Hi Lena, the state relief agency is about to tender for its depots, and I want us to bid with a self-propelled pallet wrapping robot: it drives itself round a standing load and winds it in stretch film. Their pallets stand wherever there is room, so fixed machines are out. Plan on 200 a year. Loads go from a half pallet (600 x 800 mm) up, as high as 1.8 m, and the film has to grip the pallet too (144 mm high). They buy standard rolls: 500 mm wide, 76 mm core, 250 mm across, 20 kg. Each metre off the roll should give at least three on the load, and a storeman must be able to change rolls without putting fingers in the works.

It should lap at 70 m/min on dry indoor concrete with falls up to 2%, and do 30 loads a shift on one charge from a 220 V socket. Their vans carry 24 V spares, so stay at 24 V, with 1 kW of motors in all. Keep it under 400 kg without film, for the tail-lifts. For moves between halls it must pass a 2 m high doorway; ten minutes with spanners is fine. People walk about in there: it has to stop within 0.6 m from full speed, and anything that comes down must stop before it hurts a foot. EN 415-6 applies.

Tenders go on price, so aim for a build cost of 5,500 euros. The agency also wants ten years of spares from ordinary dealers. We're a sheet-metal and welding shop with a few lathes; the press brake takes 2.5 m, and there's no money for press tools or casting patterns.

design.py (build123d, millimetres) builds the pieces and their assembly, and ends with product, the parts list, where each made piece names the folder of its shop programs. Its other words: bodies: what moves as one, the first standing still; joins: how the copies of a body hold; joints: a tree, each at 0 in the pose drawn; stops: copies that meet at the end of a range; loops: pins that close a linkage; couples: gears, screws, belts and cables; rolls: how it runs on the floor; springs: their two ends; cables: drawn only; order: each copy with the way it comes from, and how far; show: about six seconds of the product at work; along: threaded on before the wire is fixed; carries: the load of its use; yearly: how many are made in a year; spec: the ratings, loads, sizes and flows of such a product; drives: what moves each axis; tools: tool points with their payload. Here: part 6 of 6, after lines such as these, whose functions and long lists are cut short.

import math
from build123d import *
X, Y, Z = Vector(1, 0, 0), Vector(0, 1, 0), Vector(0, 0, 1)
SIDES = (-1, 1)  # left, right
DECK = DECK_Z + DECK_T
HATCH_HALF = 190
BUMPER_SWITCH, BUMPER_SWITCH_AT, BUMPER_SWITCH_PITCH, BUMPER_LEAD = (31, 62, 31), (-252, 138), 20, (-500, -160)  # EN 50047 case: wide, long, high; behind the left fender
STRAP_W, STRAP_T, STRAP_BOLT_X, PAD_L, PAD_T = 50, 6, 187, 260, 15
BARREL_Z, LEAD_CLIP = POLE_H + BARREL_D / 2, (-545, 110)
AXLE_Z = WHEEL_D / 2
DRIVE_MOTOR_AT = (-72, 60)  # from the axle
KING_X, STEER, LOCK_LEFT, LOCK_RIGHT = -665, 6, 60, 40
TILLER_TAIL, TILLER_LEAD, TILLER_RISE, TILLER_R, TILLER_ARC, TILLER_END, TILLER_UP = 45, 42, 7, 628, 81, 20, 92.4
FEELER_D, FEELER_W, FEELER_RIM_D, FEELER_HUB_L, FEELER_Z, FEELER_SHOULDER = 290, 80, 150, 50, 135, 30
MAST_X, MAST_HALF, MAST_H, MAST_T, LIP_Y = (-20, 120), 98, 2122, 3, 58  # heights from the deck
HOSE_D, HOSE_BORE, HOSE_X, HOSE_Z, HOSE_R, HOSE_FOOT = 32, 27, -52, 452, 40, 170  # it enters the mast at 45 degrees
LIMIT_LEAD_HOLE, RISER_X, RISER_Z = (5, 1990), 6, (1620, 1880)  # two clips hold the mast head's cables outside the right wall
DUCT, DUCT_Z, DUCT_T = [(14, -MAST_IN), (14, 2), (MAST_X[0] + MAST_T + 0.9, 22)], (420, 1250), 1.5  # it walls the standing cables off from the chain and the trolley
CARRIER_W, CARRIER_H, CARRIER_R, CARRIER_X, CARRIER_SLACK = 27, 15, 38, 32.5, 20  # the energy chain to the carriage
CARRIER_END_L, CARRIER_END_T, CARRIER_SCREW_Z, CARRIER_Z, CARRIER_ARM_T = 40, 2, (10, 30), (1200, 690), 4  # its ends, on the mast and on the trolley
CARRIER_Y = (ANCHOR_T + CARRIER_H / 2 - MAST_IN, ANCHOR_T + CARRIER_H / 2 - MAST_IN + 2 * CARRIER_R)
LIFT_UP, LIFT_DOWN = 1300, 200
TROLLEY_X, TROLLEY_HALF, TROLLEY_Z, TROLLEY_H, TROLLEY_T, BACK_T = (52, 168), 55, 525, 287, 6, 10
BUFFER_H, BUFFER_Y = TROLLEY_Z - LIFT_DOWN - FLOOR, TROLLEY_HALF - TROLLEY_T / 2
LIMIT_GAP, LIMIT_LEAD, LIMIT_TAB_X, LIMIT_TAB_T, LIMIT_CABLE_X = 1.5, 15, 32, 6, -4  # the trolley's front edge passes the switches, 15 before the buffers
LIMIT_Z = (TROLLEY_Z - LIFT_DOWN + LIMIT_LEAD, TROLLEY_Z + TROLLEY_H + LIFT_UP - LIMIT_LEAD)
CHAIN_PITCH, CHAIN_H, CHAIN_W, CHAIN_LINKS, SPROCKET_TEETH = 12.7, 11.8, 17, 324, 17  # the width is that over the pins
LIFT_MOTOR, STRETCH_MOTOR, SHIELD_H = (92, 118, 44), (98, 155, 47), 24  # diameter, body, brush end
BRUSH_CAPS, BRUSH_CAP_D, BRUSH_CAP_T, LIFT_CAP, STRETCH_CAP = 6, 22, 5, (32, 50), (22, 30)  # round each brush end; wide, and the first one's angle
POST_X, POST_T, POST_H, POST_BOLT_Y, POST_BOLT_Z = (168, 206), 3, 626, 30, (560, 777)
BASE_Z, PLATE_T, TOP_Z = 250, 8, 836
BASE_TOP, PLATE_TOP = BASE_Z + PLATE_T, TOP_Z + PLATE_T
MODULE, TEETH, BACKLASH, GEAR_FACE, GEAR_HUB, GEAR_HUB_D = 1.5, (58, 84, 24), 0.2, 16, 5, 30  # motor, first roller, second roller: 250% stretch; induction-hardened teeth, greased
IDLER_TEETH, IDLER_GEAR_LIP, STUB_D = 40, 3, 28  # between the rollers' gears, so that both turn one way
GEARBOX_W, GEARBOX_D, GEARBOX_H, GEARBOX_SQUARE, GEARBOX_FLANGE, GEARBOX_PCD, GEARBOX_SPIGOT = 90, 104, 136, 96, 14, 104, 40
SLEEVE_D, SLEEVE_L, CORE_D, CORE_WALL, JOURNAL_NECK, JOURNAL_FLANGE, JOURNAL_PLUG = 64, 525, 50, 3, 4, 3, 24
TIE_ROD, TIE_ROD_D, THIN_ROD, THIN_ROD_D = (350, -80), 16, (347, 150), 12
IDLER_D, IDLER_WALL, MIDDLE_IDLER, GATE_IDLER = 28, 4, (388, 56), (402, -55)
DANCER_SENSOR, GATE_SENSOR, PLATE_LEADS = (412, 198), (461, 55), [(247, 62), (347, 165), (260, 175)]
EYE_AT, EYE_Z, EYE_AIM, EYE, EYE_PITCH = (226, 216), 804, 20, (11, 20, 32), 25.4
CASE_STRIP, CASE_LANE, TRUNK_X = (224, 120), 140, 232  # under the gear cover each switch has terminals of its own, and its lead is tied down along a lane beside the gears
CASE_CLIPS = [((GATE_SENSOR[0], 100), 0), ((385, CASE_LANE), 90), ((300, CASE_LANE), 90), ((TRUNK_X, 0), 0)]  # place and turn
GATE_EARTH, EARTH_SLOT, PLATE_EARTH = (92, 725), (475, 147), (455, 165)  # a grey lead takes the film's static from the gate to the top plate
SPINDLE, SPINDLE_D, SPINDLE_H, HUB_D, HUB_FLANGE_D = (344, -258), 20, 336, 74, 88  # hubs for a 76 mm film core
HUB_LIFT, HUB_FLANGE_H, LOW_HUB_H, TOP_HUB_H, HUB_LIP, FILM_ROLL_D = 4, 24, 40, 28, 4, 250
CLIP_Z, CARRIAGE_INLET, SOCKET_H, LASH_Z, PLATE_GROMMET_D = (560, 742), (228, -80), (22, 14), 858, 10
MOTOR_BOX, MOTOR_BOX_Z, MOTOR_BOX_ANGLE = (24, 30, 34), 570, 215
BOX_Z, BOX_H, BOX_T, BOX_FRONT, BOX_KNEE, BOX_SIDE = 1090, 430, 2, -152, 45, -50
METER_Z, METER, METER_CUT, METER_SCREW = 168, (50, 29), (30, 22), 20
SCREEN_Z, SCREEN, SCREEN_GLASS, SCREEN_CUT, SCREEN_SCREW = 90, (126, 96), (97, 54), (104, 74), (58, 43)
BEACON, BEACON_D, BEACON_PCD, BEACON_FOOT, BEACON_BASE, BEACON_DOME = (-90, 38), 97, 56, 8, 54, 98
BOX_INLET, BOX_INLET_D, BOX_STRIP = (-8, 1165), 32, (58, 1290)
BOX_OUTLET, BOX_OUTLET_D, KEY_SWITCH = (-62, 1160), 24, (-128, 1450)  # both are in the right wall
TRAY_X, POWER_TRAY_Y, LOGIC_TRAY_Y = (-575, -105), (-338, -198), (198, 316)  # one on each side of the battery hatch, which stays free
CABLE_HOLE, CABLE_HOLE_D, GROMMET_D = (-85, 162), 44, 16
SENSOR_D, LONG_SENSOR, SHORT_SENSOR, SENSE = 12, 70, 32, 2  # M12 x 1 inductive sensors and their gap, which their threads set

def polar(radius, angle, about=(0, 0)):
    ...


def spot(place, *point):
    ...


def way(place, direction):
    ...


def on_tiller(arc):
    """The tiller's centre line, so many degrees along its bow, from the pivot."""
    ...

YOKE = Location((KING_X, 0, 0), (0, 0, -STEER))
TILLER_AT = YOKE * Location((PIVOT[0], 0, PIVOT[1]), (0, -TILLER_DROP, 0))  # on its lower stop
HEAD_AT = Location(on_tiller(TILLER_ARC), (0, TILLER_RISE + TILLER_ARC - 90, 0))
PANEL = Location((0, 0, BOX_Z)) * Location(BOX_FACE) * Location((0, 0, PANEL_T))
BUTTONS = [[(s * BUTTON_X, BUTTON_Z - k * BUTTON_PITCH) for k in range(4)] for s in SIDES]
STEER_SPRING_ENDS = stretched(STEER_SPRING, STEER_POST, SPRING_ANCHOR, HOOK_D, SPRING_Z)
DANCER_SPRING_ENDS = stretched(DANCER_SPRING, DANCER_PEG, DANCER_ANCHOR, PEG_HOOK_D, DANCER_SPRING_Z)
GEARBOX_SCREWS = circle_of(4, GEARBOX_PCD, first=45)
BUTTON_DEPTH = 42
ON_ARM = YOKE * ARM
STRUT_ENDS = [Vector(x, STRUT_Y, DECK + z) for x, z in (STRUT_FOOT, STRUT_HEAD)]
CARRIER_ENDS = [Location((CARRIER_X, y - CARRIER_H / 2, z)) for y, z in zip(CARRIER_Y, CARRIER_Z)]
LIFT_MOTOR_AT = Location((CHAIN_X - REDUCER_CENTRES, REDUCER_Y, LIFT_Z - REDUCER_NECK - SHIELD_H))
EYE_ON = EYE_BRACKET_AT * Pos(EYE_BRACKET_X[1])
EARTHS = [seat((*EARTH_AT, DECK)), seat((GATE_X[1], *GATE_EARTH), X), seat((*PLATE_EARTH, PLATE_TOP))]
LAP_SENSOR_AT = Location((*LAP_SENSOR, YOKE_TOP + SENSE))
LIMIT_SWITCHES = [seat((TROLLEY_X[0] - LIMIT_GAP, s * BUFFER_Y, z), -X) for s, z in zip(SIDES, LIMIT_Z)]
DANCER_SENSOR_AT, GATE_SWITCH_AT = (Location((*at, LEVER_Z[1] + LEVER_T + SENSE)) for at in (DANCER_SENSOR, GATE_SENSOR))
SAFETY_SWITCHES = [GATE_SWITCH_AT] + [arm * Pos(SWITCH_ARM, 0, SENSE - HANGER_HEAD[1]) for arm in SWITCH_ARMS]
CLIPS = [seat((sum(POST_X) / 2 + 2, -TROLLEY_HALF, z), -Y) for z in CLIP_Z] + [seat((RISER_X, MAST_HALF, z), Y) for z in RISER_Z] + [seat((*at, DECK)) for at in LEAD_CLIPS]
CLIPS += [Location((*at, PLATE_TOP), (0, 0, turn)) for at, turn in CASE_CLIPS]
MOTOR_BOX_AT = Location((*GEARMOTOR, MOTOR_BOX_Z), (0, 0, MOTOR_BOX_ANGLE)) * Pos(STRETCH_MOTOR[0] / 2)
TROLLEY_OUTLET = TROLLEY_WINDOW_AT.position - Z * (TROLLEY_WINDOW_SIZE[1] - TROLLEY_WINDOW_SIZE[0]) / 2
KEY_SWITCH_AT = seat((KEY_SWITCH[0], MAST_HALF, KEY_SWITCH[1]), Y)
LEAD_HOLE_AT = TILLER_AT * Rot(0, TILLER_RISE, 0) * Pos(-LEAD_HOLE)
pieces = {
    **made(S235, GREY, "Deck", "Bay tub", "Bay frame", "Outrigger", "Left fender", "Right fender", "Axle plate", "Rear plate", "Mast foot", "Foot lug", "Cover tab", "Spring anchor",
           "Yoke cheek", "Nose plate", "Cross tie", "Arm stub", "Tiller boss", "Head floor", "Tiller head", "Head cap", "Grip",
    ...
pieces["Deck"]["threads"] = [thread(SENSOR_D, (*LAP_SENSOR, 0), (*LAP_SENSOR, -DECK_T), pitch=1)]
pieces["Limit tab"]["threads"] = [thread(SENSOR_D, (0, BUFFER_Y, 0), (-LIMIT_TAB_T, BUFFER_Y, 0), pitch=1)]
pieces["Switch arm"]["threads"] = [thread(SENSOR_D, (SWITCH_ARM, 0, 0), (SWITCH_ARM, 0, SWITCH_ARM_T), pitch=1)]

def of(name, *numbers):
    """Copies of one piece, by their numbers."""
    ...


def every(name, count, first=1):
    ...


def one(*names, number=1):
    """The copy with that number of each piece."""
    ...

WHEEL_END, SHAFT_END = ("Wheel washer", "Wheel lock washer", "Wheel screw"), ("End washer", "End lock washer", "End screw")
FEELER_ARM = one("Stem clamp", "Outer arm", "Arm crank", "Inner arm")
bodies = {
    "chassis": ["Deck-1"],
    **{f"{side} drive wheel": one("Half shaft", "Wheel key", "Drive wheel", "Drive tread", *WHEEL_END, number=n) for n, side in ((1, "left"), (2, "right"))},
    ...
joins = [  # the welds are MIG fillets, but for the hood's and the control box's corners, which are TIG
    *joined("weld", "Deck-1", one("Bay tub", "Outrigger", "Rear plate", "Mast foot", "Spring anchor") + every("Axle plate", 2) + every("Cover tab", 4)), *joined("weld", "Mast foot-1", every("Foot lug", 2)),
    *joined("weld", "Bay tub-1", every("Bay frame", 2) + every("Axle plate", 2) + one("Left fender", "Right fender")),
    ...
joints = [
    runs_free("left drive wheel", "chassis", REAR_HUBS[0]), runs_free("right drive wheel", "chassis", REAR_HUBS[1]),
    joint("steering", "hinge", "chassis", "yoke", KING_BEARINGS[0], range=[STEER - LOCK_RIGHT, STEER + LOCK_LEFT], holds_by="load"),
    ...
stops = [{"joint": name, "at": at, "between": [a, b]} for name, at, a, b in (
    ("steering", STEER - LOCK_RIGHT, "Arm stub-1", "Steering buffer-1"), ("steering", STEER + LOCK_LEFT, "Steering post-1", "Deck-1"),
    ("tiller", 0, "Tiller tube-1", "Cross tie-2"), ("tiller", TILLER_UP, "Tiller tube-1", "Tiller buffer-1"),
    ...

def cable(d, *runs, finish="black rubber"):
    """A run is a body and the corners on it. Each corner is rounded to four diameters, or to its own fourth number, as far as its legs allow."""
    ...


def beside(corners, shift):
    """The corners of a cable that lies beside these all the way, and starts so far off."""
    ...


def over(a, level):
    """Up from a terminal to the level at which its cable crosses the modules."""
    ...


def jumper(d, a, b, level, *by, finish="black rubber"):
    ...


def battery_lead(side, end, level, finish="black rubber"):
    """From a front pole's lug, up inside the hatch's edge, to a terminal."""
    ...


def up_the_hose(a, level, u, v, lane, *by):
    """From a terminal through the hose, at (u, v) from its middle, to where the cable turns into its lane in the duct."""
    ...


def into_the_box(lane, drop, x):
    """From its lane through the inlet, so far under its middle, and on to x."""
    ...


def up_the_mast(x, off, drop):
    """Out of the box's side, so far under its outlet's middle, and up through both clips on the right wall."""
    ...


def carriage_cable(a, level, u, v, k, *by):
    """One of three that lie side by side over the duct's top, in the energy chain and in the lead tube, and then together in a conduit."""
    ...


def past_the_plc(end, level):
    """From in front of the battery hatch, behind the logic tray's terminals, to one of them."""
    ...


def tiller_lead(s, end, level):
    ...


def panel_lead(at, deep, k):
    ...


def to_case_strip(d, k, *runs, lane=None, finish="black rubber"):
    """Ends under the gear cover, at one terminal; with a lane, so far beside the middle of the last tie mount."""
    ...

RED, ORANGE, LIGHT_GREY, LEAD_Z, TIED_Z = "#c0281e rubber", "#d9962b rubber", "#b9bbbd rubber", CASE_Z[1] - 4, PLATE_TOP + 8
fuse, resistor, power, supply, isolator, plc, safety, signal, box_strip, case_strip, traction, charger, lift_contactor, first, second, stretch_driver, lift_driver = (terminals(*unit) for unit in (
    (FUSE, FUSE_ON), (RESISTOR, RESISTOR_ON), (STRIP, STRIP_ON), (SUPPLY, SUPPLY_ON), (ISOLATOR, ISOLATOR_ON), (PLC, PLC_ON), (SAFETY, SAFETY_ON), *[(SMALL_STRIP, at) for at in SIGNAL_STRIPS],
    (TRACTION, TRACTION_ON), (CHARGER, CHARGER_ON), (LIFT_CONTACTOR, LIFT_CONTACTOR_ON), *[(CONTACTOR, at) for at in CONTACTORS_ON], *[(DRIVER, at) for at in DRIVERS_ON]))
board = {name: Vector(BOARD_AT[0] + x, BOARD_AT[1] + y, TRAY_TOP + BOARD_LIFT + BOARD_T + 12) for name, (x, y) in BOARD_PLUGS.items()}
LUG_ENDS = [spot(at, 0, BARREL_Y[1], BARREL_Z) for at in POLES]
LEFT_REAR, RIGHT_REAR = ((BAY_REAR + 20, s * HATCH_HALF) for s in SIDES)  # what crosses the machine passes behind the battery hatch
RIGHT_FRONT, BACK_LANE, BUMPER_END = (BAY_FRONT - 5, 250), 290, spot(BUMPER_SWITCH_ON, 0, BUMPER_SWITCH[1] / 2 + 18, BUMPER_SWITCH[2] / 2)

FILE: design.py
EYE_END, EARTH_ENDS = spot(EYE_ON, EYE[0] / 2, -EYE[1] / 2, EYE_Z - TOP_Z), [spot(at, 0, 0, 4) for at in EARTHS]
MOTOR_TOP, LIFT_MOTOR_END = AXLE_Z + DRIVE_MOTOR_AT[1], spot(LIFT_MOTOR_AT, 0, -20, -LIFT_MOTOR[1] - LIFT_MOTOR[2])
LAP_END, KEY_END = spot(LAP_SENSOR_AT, 0, 0, LONG_SENSOR), spot(KEY_SWITCH_AT, 0, 0, -BUTTON_DEPTH)
BOTTOM_END, TOP_END, DANCER_END, GATE_END, *PAN_ENDS = (spot(at, 0, 0, SHORT_SENSOR) for at in (*LIMIT_SWITCHES, DANCER_SENSOR_AT, *SAFETY_SWITCHES))
DUCT_LANE, LIFT_LANE, PANEL_LANE, STOP_LANE = -8.5, (7, BOX_INLET[0] + 5), (7, BOX_INLET[0] - 5), (-3, BOX_INLET[0])
CARRIER_ROW = {1: 5.5, 0: 0.5, -1: -5}
CARRIER_BEND_Z = CARRIER_Z[0] - CARRIER_SLACK - CARRIER_R - LIFT_UP / 2
CARRIER_BEND = [(CARRIER_X, y, CARRIER_BEND_Z, CARRIER_R) for y in CARRIER_Y]
POST_CLIP = tuple(spot(CLIPS[0], 0, 0, 13))[:2]
CONDUIT = [TROLLEY_OUTLET - Y * 2, TROLLEY_OUTLET - Y * 32, (*POST_CLIP, TROLLEY_OUTLET.Z - 45), (*POST_CLIP, MOTOR_BOX_Z - 40), spot(MOTOR_BOX_AT, MOTOR_BOX[0] + 22, 0, -40), spot(MOTOR_BOX_AT, MOTOR_BOX[0], 0, -6)]
MOTOR_SLEEVE = [(232, -56, 505), (214, -68, 470), (262, -66, 425), (320, -23, 460), (322, -22, TOP_Z - GEARBOX_H - sum(STRETCH_MOTOR[1:]))]
ROD_BACK = polar(THIN_ROD_D / 2 + 2, 90, THIN_ROD)

# Rails
#   Battery, 24 V: two 12 V blocks in series, 16 mm2, with the 80 A fuse in the plus lead and the lockable isolator in the minus lead. Behind the fuse hang the charger (15 A out, 20 A fuse) and the logic supply (5 A fuse).
#   Power, 24 V, through two 150 A contactors in series: traction controller (70 A peak, 16 mm2); lift driver and stretch driver (limited to 26 A for 5 s, a slow 25 A fuse and 2.5 mm2 each).
#   Logic, 24 V, 2.5 A, from the logic supply, which the key switch turns on: safety controller, contactor coils, PLC, touch screen, sensors, relay board, beacon.
#   Mains, 220 V: only inside the charger, whose inlet has its fuse. Its earth is bonded to the deck at a screw of its own.
# Loads and inputs
#   Drive motor 26 A (two leads of 10 mm2): traction controller, through the deck. Brake 1 A: traction controller, through a contact of the safety controller; it closes when its current fails.
#   Lift motor 13 A and its Hall sensor: lift driver, through the lift contactor, by a 10 mm cable of 2 x 2.5 + 3 x 0.25 mm2, through the duct and the control box and up outside the mast.
#     The lift contactor has a coil for up and one for down; with neither on, it parts the motor from its driver and shorts the armature.
#   Stretch motor 13 A: stretch driver, by two double-insulated chain cores of 2.5 mm2 in the energy chain, to the motor's box.
#   Emergency stop, bumper switch and both tiller buttons: safety controller, two channels each, by cables of their own.
#   Lap sensor, the bottom limit, the charger's drive-inhibit contact: PLC, each by its own lead.
#   Screen, meter, lamp, buttons, dials and top limit: PLC, by the 25-core panel cable, which also takes the second green button to the safety controller. Key switch: logic supply. Beacon: relay K2 on the relay board.
# Stopping
#   The safety controller's seven contacts feed the first contactor (through relay K1), the second, the brake, the traction controller's enable, the stretch driver's enable, and the lift's up and down coils. The PLC only asks it for them.
#   It closes the first contactor, and a second later the other, across which the resistor has charged the drives. It reads all the mirror contacts, and after a stop it waits for the second green button.
#   The emergency stop, the bumper, the open gate or the lifted pan opens all seven within 40 ms, whatever the PLC does and whatever a running motor feeds back. The brake's 960 N stop the robot from 80 m/min in 0.45 m.
#   The shorted lift motor stops in 1.5 mm; with 5 to trip a switch and 4 of delay, that is 11 of the pan's 20.
#   While only the pan is tripped, the second green button, as long as it is held, closes both contactors and the up coil and nothing else, so that the carriage rises off what it has caught.
#   No wrapping cycle runs unless the bumper band is on and its cord holds the switch shut. Without the band, or with it pushed in, the robot moves only while a tiller button is held.
# Limits that the controls keep
#   Traction ramps at 0.5 m/s2; the front wheels would lift at 1.8 with a full roll at the top. It reverses only with the carriage down, at 25 m/min. In corners, which the lap sensor sees, it slows to 60 m/min, and round a 600 x 600 load to 35.
#   Steered more than 24 degrees toward a side, the feeler is past its dead centre. So a cycle starts only with the feeler on the load and the lap sensor uncovered, and it stops if the traction current passes 26 A for 0.2 s at the right lock.
# The battery's leads, and those of the main contactors, the resistor, the traction controller and the drive and stretch motors, have one core; every other cable holds its own return.
cables = [
    cable(9, ["chassis", LUG_ENDS[2], LUG_ENDS[2] + Y * 20, *[(LUG_ENDS[2].X, s * STRAP_W, DECK + 15) for s in SIDES], LUG_ENDS[3] - Y * 20, LUG_ENDS[3]]),
    battery_lead(-1, fuse[0], 375, RED), battery_lead(1, isolator[0], 408),
    cable(9, ["chassis", *over(isolator[1], 408), (LEAD_CLIP[0] - 20, LOGIC_TRAY_Y[0], 408), *[(LEAD_CLIP[0], s * (LEAD_CLIP[1] + 45), DECK + 11) for s in SIDES[::-1]], (LEAD_CLIP[0], POWER_TRAY_Y[1], 390), *over(power[0], 390)[::-1]]),
    jumper(9, fuse[1], first[0], 405, finish=RED), jumper(9, first[3], second[0], 405, finish=RED), jumper(9, second[3], power[9], 405, finish=RED), jumper(7, fuse[1], power[2], 366, finish=RED),
    jumper(4, resistor[0], second[0], 402, finish=RED), jumper(4, resistor[1], second[3], 390, finish=RED),
    jumper(9, power[10], traction[1], 375, finish=RED), jumper(9, power[11], traction[0], 366), jumper(10, power[8], lift_driver[0], 411), jumper(10, power[7], stretch_driver[0], 417), jumper(5, power[4], supply[0], 432),
    jumper(10, charger[2], power[6], 444, RIGHT_REAR, LEFT_REAR), jumper(4, charger[1], plc[5], 462), jumper(4, charger[0], EARTH_ENDS[0], 365, finish="#9bb81e rubber"),
    *[jumper(4, a, b, level, LEFT_REAR, RIGHT_REAR) for a, b, level in (
        (supply[1], plc[3], 474), (supply[2], board["supply"], 387), (supply[2], safety[6], 453), (supply[3], signal[13], 357),
        (first[1], board["contactor"], 420), (first[2], safety[7], 402), (second[1], safety[8], 396), (second[2], safety[7], 465),
        (traction[2], plc[6], 459), (lift_driver[1], plc[7], 438), (stretch_driver[2], plc[8], 432),
        (stretch_driver[1], safety[10], 480), (lift_contactor[0], safety[11], 486), (traction[3], safety[12], 492))],
    jumper(5, board["plc"], plc[9], 399), jumper(4, board["panel"], safety[0], 396), jumper(4, board["panel"], signal[0], 345), jumper(7, signal[1], plc[4], 468), jumper(7, signal[4], safety[5], 411), jumper(5, plc[1], safety[1], 408, (plc[1].X + 20, BACK_LANE), (safety[1].X, BACK_LANE)),
    jumper(10, lift_driver[4], lift_contactor[1], 384, (lift_driver[4].X - 40, -140), (-20, -140)),
    *[jumper(7, (CABLE_HOLE[0] + 8, CABLE_HOLE[1] - 10 + 9 * k, MOTOR_TOP + 50), traction[5 - k], 342 + 10 * k, (CABLE_HOLE[0], -HATCH_HALF / 2)) for k in (0, 1)],
    jumper(5, (CABLE_HOLE[0] + 8, CABLE_HOLE[1] + 12, MOTOR_TOP + 41), safety[13], 399),
    cable(5, ["chassis", BUMPER_END, (BUMPER_END.X, BUMPER_LEAD[1], BUMPER_END.Z), (*BUMPER_LEAD, DECK + 30), *[(LEAD_CLIP[0] + 8, s * (LEAD_CLIP[1] + 15), DECK + 13) for s in SIDES],
              *over((LEAD_CLIP[0] + 30, LEAD_CLIP[1] + 50, DECK + 13), 432), *past_the_plc(safety[4], 432)]),
    jumper(4, LAP_END, plc[2], 414, (LEAD_CLIP[0], LEAD_CLIP[1])), tiller_lead(1, safety[2], 417), tiller_lead(-1, safety[3], 423),

    cable(4, ["chassis", *up_the_hose(signal[11], 417, 10.5, 0, (-8, 0), RIGHT_REAR, (HOSE_X + 22, 20)), (LIFT_LANE[0], -6, DECK + HOSE_Z - 12), (LIMIT_CABLE_X, -BUFFER_Y, DUCT_Z[0]), (LIMIT_CABLE_X, -BUFFER_Y, LIMIT_Z[0]), BOTTOM_END]),

    cable(10, ["chassis", *up_the_hose(lift_contactor[2], 364, 5.5, 5.1, LIFT_LANE), *into_the_box(LIFT_LANE, -2, BOX_OUTLET[0]), *up_the_mast(-2, 11.5, 2.5), LIFT_MOTOR_END - Z * 50, LIFT_MOTOR_END], finish=LIGHT_GREY),
    cable(10, ["chassis", *up_the_hose(signal[7], 378, 5.5, -5.1, PANEL_LANE, RIGHT_REAR, (RIGHT_REAR[0], -50)), *into_the_box(PANEL_LANE, -2, -88), (-88, BOX_STRIP[0], box_strip[13].Z), box_strip[13]]),
    cable(5, ["chassis", *up_the_hose(safety[9], 426, -3, 3.5, STOP_LANE), *into_the_box(STOP_LANE, 7.5, -45), (-75, 20, BOX_INLET[1] - 20), (-110, BOX_STRIP[0], box_strip[12].Z - 40), (-110, BOX_STRIP[0], box_strip[12].Z), box_strip[12]]),
    cable(4, ["chassis", box_strip[10], box_strip[10] - X * 29, (BOX_OUTLET[0], 70, BOX_OUTLET[1] + 30), (BOX_OUTLET[0], 70, BOX_OUTLET[1] + 5), *up_the_mast(5, 6.5, -5), (LIMIT_LEAD_HOLE[0] + 12, MAST_HALF + 22, LIMIT_LEAD_HOLE[1] - 40), (LIMIT_LEAD_HOLE[0], MAST_HALF + 22, LIMIT_LEAD_HOLE[1]),
              (LIMIT_LEAD_HOLE[0], BUFFER_Y + 20, LIMIT_LEAD_HOLE[1]), (LIMIT_CABLE_X, BUFFER_Y, LIMIT_Z[1]), TOP_END], finish=LIGHT_GREY),
    *[panel_lead(at, deep, k) for k, (at, deep) in enumerate([((0, METER_Z), 24), ((0, SCREEN_Z), 30)] + [(BUTTONS[column][row], 22 if row and not column else BUTTON_DEPTH) for row in range(4) for column in (0, 1)], 2)],
    cable(4, ["chassis", (*BEACON, BOX_Z + BOX_H + BEACON_FOOT), (*BEACON, box_strip[0].Z + 60), box_strip[0] - X * 30, box_strip[0]]),
    cable(3, ["chassis", KEY_END, KEY_END - Y * 14, KEY_END - Y * 14 - Z * 70, box_strip[1] - X * 30, box_strip[1]]),

    cable(5, *carriage_cable(stretch_driver[3], 426, -2, -10, 1, (HOSE_X, POWER_TRAY_Y[1]))), cable(5, *carriage_cable(stretch_driver[4], 396, -6.5, -7.5, 0, (HOSE_X, POWER_TRAY_Y[1]))),
    cable(6, *carriage_cable(signal[9], 369, -8, -1.5, -1, RIGHT_REAR)),
    cable(CARRIER_H, ["chassis", CARRIER_ENDS[0].position + Y * CARRIER_H / 2], ["carriage", *CARRIER_BEND, CARRIER_ENDS[1].position + Y * CARRIER_H / 2], finish="black plastic"),
    cable(13, ["carriage", *[(*tuple(c), 20) for c in CONDUIT]]),
    *[cable(4, ["carriage", spot(MOTOR_BOX_AT, 12, 2.2 * s, -MOTOR_BOX[2] / 2), *beside(MOTOR_SLEEVE, way(MOTOR_BOX_AT, Y) * 2.2 * s)], finish=ORANGE) for s in SIDES],
    cable(10, ["carriage", *[(*c, 30) for c in MOTOR_SLEEVE]]),
    cable(12, ["carriage", spot(MOTOR_BOX_AT, 14, 0, MOTOR_BOX[2] / 2), (200, -80, 640), (200, -80, 710), (*CARRIAGE_INLET, 780), (*CARRIAGE_INLET, TOP_Z - SOCKET_H[0])]),
    cable(6, ["carriage", *over(case_strip[0], LEAD_Z - 2), *[(TRUNK_X, y, TIED_Z + 2) for y in (20, -20)], *over((*CARRIAGE_INLET, TOP_Z + SOCKET_H[1]), LEAD_Z - 2)[::-1]]),
    to_case_strip(3, 3, ["safety plate", PAN_ENDS[0], PAN_ENDS[0] + Z * 20], ["carriage", (POST_X[1] - 12, TROLLEY_HALF - 8, BASE_TOP + 150), (POST_X[1] - 12, TROLLEY_HALF - 8, TOP_Z - 100), (*PLATE_LEADS[0], TOP_Z - 30), (*PLATE_LEADS[0], LEAD_Z)]),
    to_case_strip(3, 7, ["carriage", GATE_END, (*GATE_SENSOR, LEAD_Z), (GATE_SENSOR[0], GATE_SENSOR[1] + 16, LEAD_Z), (GATE_SENSOR[0], CASE_CLIPS[0][0][1] - 12, TIED_Z), (GATE_SENSOR[0], CASE_LANE - 3.5, TIED_Z)], lane=-3.5),
    to_case_strip(3, 9, ["carriage", DANCER_END, (*DANCER_SENSOR, LEAD_Z), (DANCER_SENSOR[0], DANCER_SENSOR[1] - 16, LEAD_Z), (DANCER_SENSOR[0], CASE_LANE, TIED_Z)], lane=0),
    to_case_strip(3, 11, ["safety plate", PAN_ENDS[1], PAN_ENDS[1] + Z * 20],
                  ["carriage", (*ROD_BACK, BASE_TOP + 150), (*ROD_BACK, TOP_Z - 60), (*PLATE_LEADS[1], TOP_Z - 20), (*PLATE_LEADS[1], TIED_Z + 8), (CASE_CLIPS[2][0][0] + 20, CASE_LANE + 3.5, TIED_Z)], lane=3.5),
    to_case_strip(4, 13, ["carriage", EYE_END, (*PLATE_LEADS[2], EYE_Z), (*PLATE_LEADS[2], LEAD_Z)]),
    cable(4, ["gate", EARTH_ENDS[1], EARTH_ENDS[1] + Vector(44, 10, 15), EARTH_ENDS[1] + Vector(40, 30, 75)], ["carriage", (*EARTH_SLOT, TOP_Z - 21), (*EARTH_SLOT, LEAD_Z), *over(EARTH_ENDS[2], LEAD_Z)[::-1]], finish="#8a8d88 rubber"),
]


def put(names, source=None, travel=None, **more):
    names = [names] if isinstance(names, str) else names
    return {"put": names, **({"from": list(source), "travel": travel} if source else {}), **more}


def moved(names, *path):
    """A step in several straight moves, from its place outward."""
    return put(names, path=[list(p) for p in path])


def group(name, *steps):
    return {"group": name, "steps": list(steps)}


def from_sides(left, right, travel, across=Y):
    return [put(left, -across, travel), put(right, across, travel)]


def shaft_end(names, number, out, travel=30):
    """Its washer, its lock washer and its screw."""
    return [put(name, out, travel) for name in one(*names, number=number)]


def rings(name, *numbers):
    return of(f"{name} inner", *numbers) + of(f"{name} outer", *numbers)


YOKE_X, YOKE_Y, ARM_X, ARM_Y, HEAD_UP, FACING = way(YOKE, X), way(YOKE, Y), way(ON_ARM, X), way(ON_ARM, Y), way(TILLER_AT * HEAD_AT, Z), way(PANEL, Z)


def front_wheel(n, out):
    return [group(f"front wheel {n}", put(one("Front wheel", "Front tread", number=n)), put(rings("Front bearing", 2 * n - 1), -out, 30), put(f"Front spacer-{n}", out, 50), put(rings("Front bearing", 2 * n), out, 30)),
            moved(f"@front wheel {n}", out * 55, -YOKE_X * 330), *shaft_end(WHEEL_END, n + 2, out)]


def guide_roller(n):
    out = Y if n % 2 == 0 else -Y
    return [group(f"guide roller {n}", put(f"Guide roller-{n}"), put(rings("Guide bearing", n), -out, 20)), put(f"@guide roller {n}", out, 30), put(f"Pad shim-{n}", out, 25), put(f"Side pad-{n}", out, 25)]


def flange_bearing(n):
    return group(f"flange bearing {n}", put(one("Flange bearing", "Flange bearing ring", number=n)), put(f"Collar screw-{n}", -Z, 60))


def stretch_roller(n):
    return [group(f"stretch roller {n}", put(f"Roller core-{n}"), put(f"Roller sleeve-{n}", in_place="poured"), put(f"Lower journal-{n}", -Z, 30), put(f"Upper journal-{n}", Z, 30),
                  put(rings("Shaft bearing", n), -Z, 30), put(rings("Shaft bearing", n + 2), Z, 70)), put(f"@stretch roller {n}", Z, 40)]


def idler(n, pins):
    return group(f"idler {n}", put(f"Idler tube-{n}"), put(rings("Idler bearing", 2 * n - 1), -Z, 20), put(rings("Idler bearing", 2 * n), Z, 20), put(pins[0], -Z, 20), put(pins[1], Z, 20))


def pan_switch(n):
    return [group(f"pan switch {n}", put(f"Hanger-{n}"), put(f"Switch arm-{n}", Z, 20), put([f"Hanger screw-{n + 4}", f"Safety switch-{n + 1}"], Z, 40), put(f"Sensor nut-{n + 5}", Z, 40)), moved(f"@pan switch {n}", Z * 32, X * 70)]


order = [  # each weldment is coated when its last seam is done, before anything is screwed or pressed to it
    put("Deck-1"), put("Bay tub-1", -Z, 30), *from_sides("Bay frame-1", "Bay frame-2", 30), put("Outrigger-1", -Y, 170),
    group("left fender", put("Left fender-1"), put(of("Fender nut", 1, 2, 3), X, 20)), group("right fender", put("Right fender-1"), put(of("Fender nut", 4, 5), X, 20)), *from_sides("@left fender", "@right fender", 70),
    put(every("Axle plate", 2), X, 290), put("Rear plate-1", X, 40), put(one("Mast foot", "Spring anchor") + every("Cover tab", 4), Z, 60), put(every("Foot lug", 2), -X, 30),
    put("Bumper switch-1", -Z, 140), put(every("Bumper switch screw", 2), -X, 200), put("Mast stay-1", X, 30), put("Mast stay-2", X, 30), put(every("Stay bolt", 2), X, 40), put(every("Stay nut", 2), -X, 30),
    put(one("Large deck grommet", "Small deck grommet"), Z, 40), put("Steering buffer-1", -X, 30), put(one("Left bumper clamp", "Right bumper clamp"), -X, 150), put(every("Clamp bolt", 5), -X, 30),
    group("clamp stop", put("Clamp stop bolt-1"), put("Clamp stop nut-1", -Z, 25)), moved("@clamp stop", Z * 14, -X * 80),

    put(one("Transaxle", "Drive motor", "Drive brake") + every("Half shaft", 2), -Z, 220), put(every("Axle shim", 2), -Z, 140), *from_sides(every("Axle bolt", 4), every("Axle bolt", 4, 5), 130), put(every("Wheel key", 2), X, 140),
    *from_sides(one("Drive wheel", "Drive tread"), one("Drive wheel", "Drive tread", number=2), 110), *shaft_end(WHEEL_END, 1, -Y, 60), *shaft_end(WHEEL_END, 2, Y, 60),

    group("kingpin housing", put("Kingpin housing-1"), put("Taper cup-1", -Z, 30), put("Taper cup-2", Z, 30)), put("@kingpin housing", Z, 60), put(every("Kingpin housing screw", 4), Z, 70),
    group("yoke", put("Yoke top-1"), put(one("Kingpin", "Steering post"), Z, 30), put(every("Yoke cheek", 2) + ["Arm stub-1"], -Z, 30), put("Nose plate-1", -YOKE_X, 50),
          put(every("Cross tie", 2) + ["Front axle-1"], -YOKE_Y, 200), put("Tiller buffer-1", -YOKE_X, 40), put("Taper cone-1", Z, 130), *front_wheel(1, -YOKE_Y), *front_wheel(2, YOKE_Y)),
    put("@yoke", -Z, 170), put("Taper cone-2", Z, 60), put("Dust cap-1", Z, 50), put("Kingpin nut-1", Z, 50), put("Steering spring-1", Z, 80), put("Long sensor-1", Z, 80), put("Sensor nut-1", Z, 30),

    put("Battery-1", Z, 260), put("Battery-2", Z, 260), *[put(every(name, 4), Z, 40) for name in ("Battery lug", "Pole washer", "Pole bolt", "Pole boot")], put(of("Cable clip", 5, 6), Z, 20), put(of("Clip screw", 5, 6), Z, 30),
    moved("Battery keeper-1", Z * 30, -Y * 200), moved("Battery keeper-2", Z * 30, Y * 200), moved(of("Keeper bolt", 1, 3), Z * 30, -Y * 200), moved(of("Keeper bolt", 2, 4), Z * 30, Y * 200),
    group("battery strap", put("Battery strap-1"), put("Battery pad-1", -Z, 20)), put("@battery strap", Z, 40), put(every("Strap screw", 2), Z, 30),
    group("power tray", put("Electrical tray-1"), put(every("Tray nut", 12), -Z, 30), put(one("Main fuse", "Precharge resistor", "Logic supply", "Power terminals") + every("Contactor", 2), Z, 40), put(every("Module screw", 12), Z, 100)),
    group("logic tray", put("Logic tray-1"), put(every("Board stand-off", 4) + every("Tray nut", 8, 13), -Z, 30), put(one("Battery isolator", "PLC", "Safety controller", "Signal terminals", "Relay board"), Z, 40),
          put(every("Module screw", 6, 13) + every("Terminal screw", 2) + every("Board screw", 4), Z, 100)),
    put(every("Tray spacer", 8), Z, 30), put("@power tray", Z, 60), put("@logic tray", Z, 60), put(every("Tray screw", 8), Z, 90),
    put(one("Charger", "Traction controller", "Lift contactor") + every("Motor driver", 2), Z, 70), put(every("Charger screw", 2) + every("Driver screw", 8), Z, 90), put("Earth washer-1", Z, 90), put("Earth screw-1", Z, 90),

    group("tensioner", put("Tensioner-1"), put(one("Idler sprocket", "Idler sprocket hub"), Y, 30), put("Idler bolt-1", Y, 70), put("Idler washer-1", -Y, 60), put("Idler nut-1", -Y, 60)),
    group("mast floor", put("Mast floor-1"), put(of("Cover tab", 6, 8, 9), Z, 30), put("@tensioner", Z, 30), put(every("Tensioner bolt", 2), Z, 150), put(every("Lift buffer", 2), Z, 60)),
    group("carrier anchor", put("Carrier anchor-1"), put("Carrier end-1", Y, 20), put(every("Carrier screw", 2), Y, 30)),
    group("trolley", put("Trolley side-1"), put(one("Trolley back", "Chain bridge"), Y, 30), put(every("Chain cheek", 2) + ["Carrier arm-1"], -X, 50), put("Trolley side-2", Y, 30), put(every("Trolley axle", 2), Y, 170), put("Lead tube-1", Z, 30),
          put("Trolley grommet-1", -Y, 20), put("Carrier end-2", Y, 20), put(of("Carrier screw", 3, 4), Y, 30), *[step for n in (1, 2, 3, 4) for step in guide_roller(n)]),
    group("mast", put("Mast-1"), put("Sling lug-1", Y, 20), moved(every("Bearing plate nut", 4) + of("Clip nut", 3, 4), -Y * 70, X * 140), put(every("Box nut", 4), X, 150), moved(every("Terminal nut", 2), X * 10, -Y * 40, X * 140),
          put(every("Rail", 2) + ["Cable duct-1"], -Z, 1900), put(every("Nut bar", 2), -Z, 340), moved("Stop plate-1", -Y * 50, X * 80), put("Head plate-1", Z, 170), moved("Limit tab-1", Y * 60, X * 120), moved("Limit tab-2", -Y * 60, X * 120),
          put("Mast cap-1", Z, 20), put("Cover tab-7", X, 20), put(every("Mast lug", 2), -X, 20),
          flange_bearing(1), moved("@flange bearing 1", Y * 60, -Z * 30, X * 150), moved(every("Flange bolt", 2), Y * 60, X * 120), moved("Lift buffer-3", -Z * 12, -Y * 40, X * 60),
          *[moved(name, X * 22, -s * Y * 40, X * 110) for n, s in enumerate(SIDES, 1) for name in (f"Limit switch-{n}", f"Sensor nut-{n + 1}")],
          moved("@carrier anchor", Y * 60, X * 130), put(every("Anchor screw", 2), -Y, 20), put("Inlet grommet-1", -X, 20), put(["Mast grommet-1"] + of("Cable clip", 3, 4), Y, 20), put(of("Clip screw", 3, 4), Y, 30),
          put("@trolley", -Z, 600), put("@mast floor", -Z, 140), put(of("Cover screw", 7, 8), X, 20)),
    put("@mast", Z, 420), put("Mast pin-1", -Y, 70), *shaft_end(SHAFT_END, 6, Y),
    put(every("Foot shim", 2), X, 120), *from_sides(every("Foot washer", 3), every("Foot washer", 3, 4), 20), *from_sides(every("Foot bolt", 3), every("Foot bolt", 3, 4), 30),
    group("lift shaft", put("Lift shaft-1"), put("Sprocket key-1", X, 20), put("Sprocket-1", Y, 230), put("Sprocket screw-1", -Z, 30), put("Reducer key-1", X, 20)),
    put("@lift shaft", Y, 220), put("Bearing plate-1", Y, 150), put(every("Bearing plate bolt", 4), Y, 30), flange_bearing(2), put("@flange bearing 2", Y, 140), put(of("Flange bolt", 3, 4), Y, 40),
    group("lift drive", put(one("Lift reducer", "Lift reducer shaft", "Lift motor shield", "Lift motor", "Lift motor end") + every("Lift motor cap", BRUSH_CAPS)), put("Torque arm-1", -Y, 30), put(every("Reducer bolt", 4), -Y, 30)),
    put("@lift drive", Y, 130), *shaft_end(SHAFT_END, 7, Y), put("Torque spacer-1", X, 50), put("Torque bolt-1", Y, 90),
    put("Chain-1", in_place="threaded"), group("chain clamp", put("Chain clamp-1"), put("Chain comb-1", X, 20)), moved("@chain clamp", -X * 14, Z * 220, -Y * 45, X * 90), put(every("Chain screw", 4), X, 120), put("Hose-1", in_place="threaded"),
    moved("Chain guard-1", Z * 560, X * 60), put(of("Cover screw", 5, 6), X, 20),

    group("carriage frame", put("Carriage post-1"), moved(every("Clip nut", 2), Y * 10, X * 30), put(one("Base plate", "Shelf"), X, 60), put(every("Bearing housing", 2) + one("Dancer bush", "Brake washer"), Z, 50), put(every("Housing screw", 8), Z, 40),
          group("lashing screw", put("Lashing screw-1"), put("Lashing nut-1", X, 25)), put("@lashing screw", -X, 25), put("Lashing nut-2", X, 50)),
    put("@carriage frame", X, 40), put(every("Post washer", 4), X, 70), put(every("Post screw", 4), X, 70),
    *[step for n in (1, 2) for step in pan_switch(n)], put(of("Hanger", 3, 4), Z, 40),
    *stretch_roller(1), *stretch_roller(2),
    idler(4, every("Long idler pin", 2)), put("@idler 4", Z, 30), put(["Tie rod-1", "Thin tie rod-1", "Idler pin-7"] + every("Nip guard", 2), Z, 30),
    group("spindle", put("Spindle-1"), put(rings("Hub bearing", 2), Z, 30), *shaft_end(SHAFT_END, 4, Z), put("Upper hub-1", Z, 50), put(rings("Hub bearing", 1), -Z, 60),
          group("lower hub", put("Lower hub-1"), put("Brake spring-1", Z, 50)), put("@lower hub", -Z, 60), put("Hub spacer-1", -Z, 50)),
    put("@spindle", Z, 30), put(of("Rod screw", 1, 3) + of("Plate pin screw", 1, 3) + every("Nip guard screw", 2) + ["Thin rod screw-1"], -Z, 40),
    idler(1, of("Idler pin", 1, 2)), idler(2, of("Idler pin", 3, 4)),
    group("gate", put("Gate-1"), put(["Earth nut-1"] + every("Latch nut", 4), -X, 40), put("Gate liner-1", -X, 40), put("Gate arm-1", -Z, 20), put("Gate arm-2", Z, 20), put("Gate peg-1", Z, 20),
          put("@idler 1", -X, 50), put("@idler 2", -X, 50), put(of("Arm pin screw", 1, 3), -Z, 30), put(of("Arm pin screw", 2, 4), Z, 30),
          put(one("Gate latch", "Gate latch bolt") + ["Earth washer-2"], X, 30), put(["Earth screw-2"] + every("Latch screw", 4), X, 30)),
    put("@gate", Z, 640),
    idler(3, of("Idler pin", 5, 6)),
    group("dancer", put("Dancer shaft-1"), put("Lower dancer arm-1", -Z, 30), put("Upper dancer arm-1", Z, 30), put("Dancer peg-1", Z, 20), put("@idler 3", -Y, 50), put("Arm pin screw-5", -Z, 30), put("Arm pin screw-6", Z, 30)),
    put("@dancer", Z, 30),
    group("idler gear", put("Idler gear-1"), put(rings("Gear bearing", 1), -Z, 30), put("Gear stub-1", -Z, 30)),
    group("photo-eye", put("Eye bracket-1"), put(every("Eye nut", 2), -way(EYE_ON, X), 30), put("Photo-eye-1", way(EYE_ON, X), 20), put(every("Eye screw", 2), way(EYE_ON, X), 30)),
    group("top plate", put("Top plate-1"), put("@photo-eye", -Z, 20), put("Eye bracket screw-1", -Z, 60), put(of("Bearing housing", 3, 4) + ["Dancer bush-2", "Idler pin-8", "Gate catch-1", "Carriage socket-1"], -Z, 30), put(every("Housing screw", 8, 9), -Z, 40),
          put(one("Stretch gearbox", "Stretch motor", "Stretch motor end", "Stretch motor box", "Stretch motor shaft") + every("Stretch motor cap", BRUSH_CAPS), -Z, 60),
          put(every("Gearbox screw", 4) + every("Catch screw", 2) + every("Plate grommet", 3) + one("Short sensor", "Safety switch", "Dancer anchor") + ["Plate pin screw-2"], Z, 50), put(of("Sensor nut", 4, 5) + ["Socket nut-1"], Z, 40),
          put(one("Signal terminals", "Earth washer", number=3) + every("Cable clip", len(CASE_CLIPS), 7), Z, 40), put(["Earth screw-3"] + of("Terminal screw", 5, 6) + every("Clip screw", len(CASE_CLIPS), 7), Z, 40),
          *[moved(f"Gearbox nut-{n}", -Z * 12, Vector(*at) * 0.8) for n, at in enumerate(GEARBOX_SCREWS, 1)], put("@idler gear", Z, 30), put("Rod screw-4", -Z, 40)),
    put("@top plate", Z, 400), put(every("Shelf screw", 2) + ["Rod screw-2", "Thin rod screw-2", "Plate pin screw-4", "Dancer spring-1"], Z, 50),
    put(every("Gear key", 3), Z, 40), put("Large gear-1", Z, 40), put(one("Motor gear", "Small gear"), Z, 40), *[step for n in (1, 2, 3) for step in shaft_end(SHAFT_END, n, Z)],
    put("Safety plate-1", -Z, 40), put(every("Hanger screw", 4), -Z, 30), put(every("Cable clip", 2), -Y, 20), put(every("Clip screw", 2), -Y, 20),
    put("Gear cover-1", Z, 70), *from_sides(every("Gear cover screw", 2), every("Gear cover screw", 2, 3), 20),

    put("Signal terminals-2", -X, 20), put(of("Terminal screw", 3, 4), -X, 30),
    group("control box", put("Control box-1"), moved(every("Panel nut", 4), -FACING * 5, X * 150), put("Box floor-1", -Z, 50), put("Box lid-1", Z, 50),
          put(one("Key switch", "Outlet grommet"), Y, 50), moved("Button nut-6", -Y * 45, X * 120), put("Lid grommet-1", Z, 20), put(one("Beacon base", "Beacon dome"), Z, 20), put(every("Beacon screw", 3), -Z, 60)),
    put("@control box", -X, 40), put(every("Box screw", 4), -X, 150),
    group("panel", put("Panel-1"), put(one("Battery meter", "Touch screen", "Touch screen glass", "Ready lamp", "Red button", "Red button cap", "Emergency stop") + every("Green button", 2) + every("Green button cap", 2), FACING, 60),
          put(every("Instrument screw", 6) + every("Button nut", 5) + every("Potentiometer", 3), -FACING, 60), put(every("Potentiometer nut", 3), FACING, 30), put(every("Dial knob", 3), FACING, 30)),
    put("@panel", FACING, 70), put(every("Panel screw", 4), FACING, 20),

    group("tiller", put("Tiller tube-1"), put("Tiller boss-1", YOKE_Y, 50), put("Head floor-1", HEAD_UP, 40), put("Tiller head-1", HEAD_UP, 40), put("Head cap-1", HEAD_UP, 20), *from_sides("Grip-1", "Grip-2", 60, YOKE_Y),
          *from_sides("Tiller bush-1", "Tiller bush-2", 30, YOKE_Y), put("Tiller grommet-1", way(LEAD_HOLE_AT, Z), 20), put(every("Travel button", 2) + every("Travel button cap", 2), HEAD_UP, 60)),
    put("@tiller", way(TILLER_AT, on_tiller(0)), 90), put("Tiller pin-1", -YOKE_Y, 70), *shaft_end(SHAFT_END, 5, YOKE_Y),
    group("feeler wheel", put(one("Feeler rim", "Feeler tyre")), put(rings("Feeler bearing", 1), Z, 40), put("Feeler spacer-1", -Z, 70), put(rings("Feeler bearing", 2), -Z, 40), put("Feeler stem-1", Z, 80), *shaft_end(WHEEL_END, 5, -Z, 40)),
    group("feeler", put("Inner arm-1"), *[put(name, -ARM_X, 20) for name in FEELER_ARM[2::-1]], put("@feeler wheel", -Z, 160), put("Stem knob-1", Z, 30), put("Star knob-1", -ARM_Y, 30)),
    put("@feeler", -ARM_X, 110), put(every("Arm bolt", 2), -ARM_Y, 40),

    *from_sides("Left rear cover-1", "Right rear cover-1", 330), *from_sides("Cover screw-1", "Cover screw-2", 20), put(of("Cover screw", 3, 4), X, 20),
    group("hood", put("Hood-1"), put("Left hood corner-1", -X - Y, 40), put("Right hood corner-1", Y - X, 40), put("Cover tab-5", -Y, 30), put(every("Hinge leaf", 2) + every("Hinge flap", 2), -Z, 40), put(every("Flap screw", 4), -X, 20),
          put(one("Window", "Handle"), Z, 20), put(every("Handle screw", 2), -Z, 30),
          group("gas spring", put("Strut block-1"), put(one("Gas spring tube", "Gas spring rod"), Y, 30), put("Strut screw-1", Y, 30)), put("@gas spring", -Z, 110), put("Strut screw-2", -Y, 30)),
    moved("@hood", Z * 60, -X * 10, Z * 210), put(every("Leaf screw", 4), -Z, 30), put(every("Strut block screw", 2), -Z, 40),
]


def wrapping(run, lift, steering, dancer):
    turned_by = lambda d, length: round(360 * length / (math.pi * d))
    unstretched = run * TEETH[2] / TEETH[1]
    return {"move": {"roll": run, "lift": lift, "steering": steering, "dancer": dancer, "stretch": -turned_by(SLEEVE_D, run * TEETH[2] / TEETH[0]), "feeler wheel": turned_by(FEELER_D, run),
                     "lower hub": turned_by(FILM_ROLL_D, unstretched), "upper hub": turned_by(FILM_ROLL_D, unstretched), "gate idler": -turned_by(IDLER_D, unstretched), "middle idler": -turned_by(IDLER_D, run),
                     "dancer idler": -turned_by(IDLER_D, run), "exit idler": turned_by(IDLER_D, run)}, "seconds": 1.1}


product = {
    "name": "Self-propelled pallet wrapping robot",
    "yearly": 200,
    "pieces": pieces,
    "bodies": bodies,
    "joins": joins,
    "joints": joints,
    "stops": stops,
    "loops": [{"between": ["strut rod", "hood"], "at": list(STRUT_ENDS[1]), "axis": [0, 1, 0]}],
    "couples": [
        {"follows": "lift shaft", "drive": "lift", "ratio": -360 / (SPROCKET_TEETH * CHAIN_PITCH), "between": ["Sprocket-1", "Chain comb-1"], "belt": "Chain-1"},
        {"follows": "idler sprocket", "drive": "lift shaft", "between": ["Idler sprocket-1", "Sprocket-1"], "belt": "Chain-1"},
        {"follows": "first roller", "drive": "stretch", "ratio": -TEETH[0] / TEETH[1], "between": ["Large gear-1", "Motor gear-1"]},
        {"follows": "idler gear", "drive": "first roller", "ratio": -TEETH[1] / IDLER_TEETH, "between": ["Idler gear-1", "Large gear-1"]},
        {"follows": "second roller", "drive": "idler gear", "ratio": -IDLER_TEETH / TEETH[2], "between": ["Small gear-1", "Idler gear-1"]},
    ],
    "springs": [
        {"copy": "Steering spring-1", "from": ["yoke", list(STEER_SPRING_ENDS[0])], "to": ["chassis", list(STEER_SPRING_ENDS[1])]},
        {"copy": "Dancer spring-1", "from": ["dancer", list(DANCER_SPRING_ENDS[0])], "to": ["carriage", list(DANCER_SPRING_ENDS[1])]},
    ],
    "rolls": {"along": [-1, 0, 0], "wheels": [[f"{side} {end} wheel", f"{end.title()} tread-{n}"] for end in ("drive", "front") for n, side in ((1, "left"), (2, "right"))]},
    "drives": [
        {"joint": "left drive wheel", "by": ["Transaxle-1", "Half shaft-1"], "rated": 20, "peak": 50, "speed": 600, "brake": True},
        {"joint": "right drive wheel", "by": ["Transaxle-1", "Half shaft-2"], "rated": 20, "peak": 50, "speed": 600, "brake": True, "with": "left drive wheel"},
        # The reducer's 33 N m on the sprocket's 34.6 mm; 22.5 r/min is 4.9 m/min. The worm holds the load
        {"joint": "lift", "by": ["Lift reducer-1", "Lift reducer shaft-1"], "rated": 950, "peak": 1500, "speed": 81, "brake": False},
        # 1.33 N m x 10 x 0.9; 180 r/min feeds 87 m/min of film
        {"joint": "stretch", "by": ["Stretch gearbox-1", "Stretch motor shaft-1"], "rated": 12, "peak": 24, "speed": 1080, "brake": False},
    ],
    "tools": [{"on": "Lower hub-1", "at": [*SPINDLE, BASE_TOP + 270], "payload_kg": 20}],
    "carries": [{"on": ["Lower hub-1"], "newtons": 200}],
    "cables": cables,
    "order": order,
    "show": [
        {"move": {"tiller": TILLER_UP, "lift": -LIFT_DOWN}, "seconds": 1},
        wrapping(700, 0, -10, 10), wrapping(1400, 650, -30, 25), wrapping(2100, LIFT_UP, STEER, 10), wrapping(2800, 650, -30, 25), wrapping(3500, 0, 0, 0),
    ],
    "spec": {"grams": 325000, "volts": 24, "watts": 1000},
}
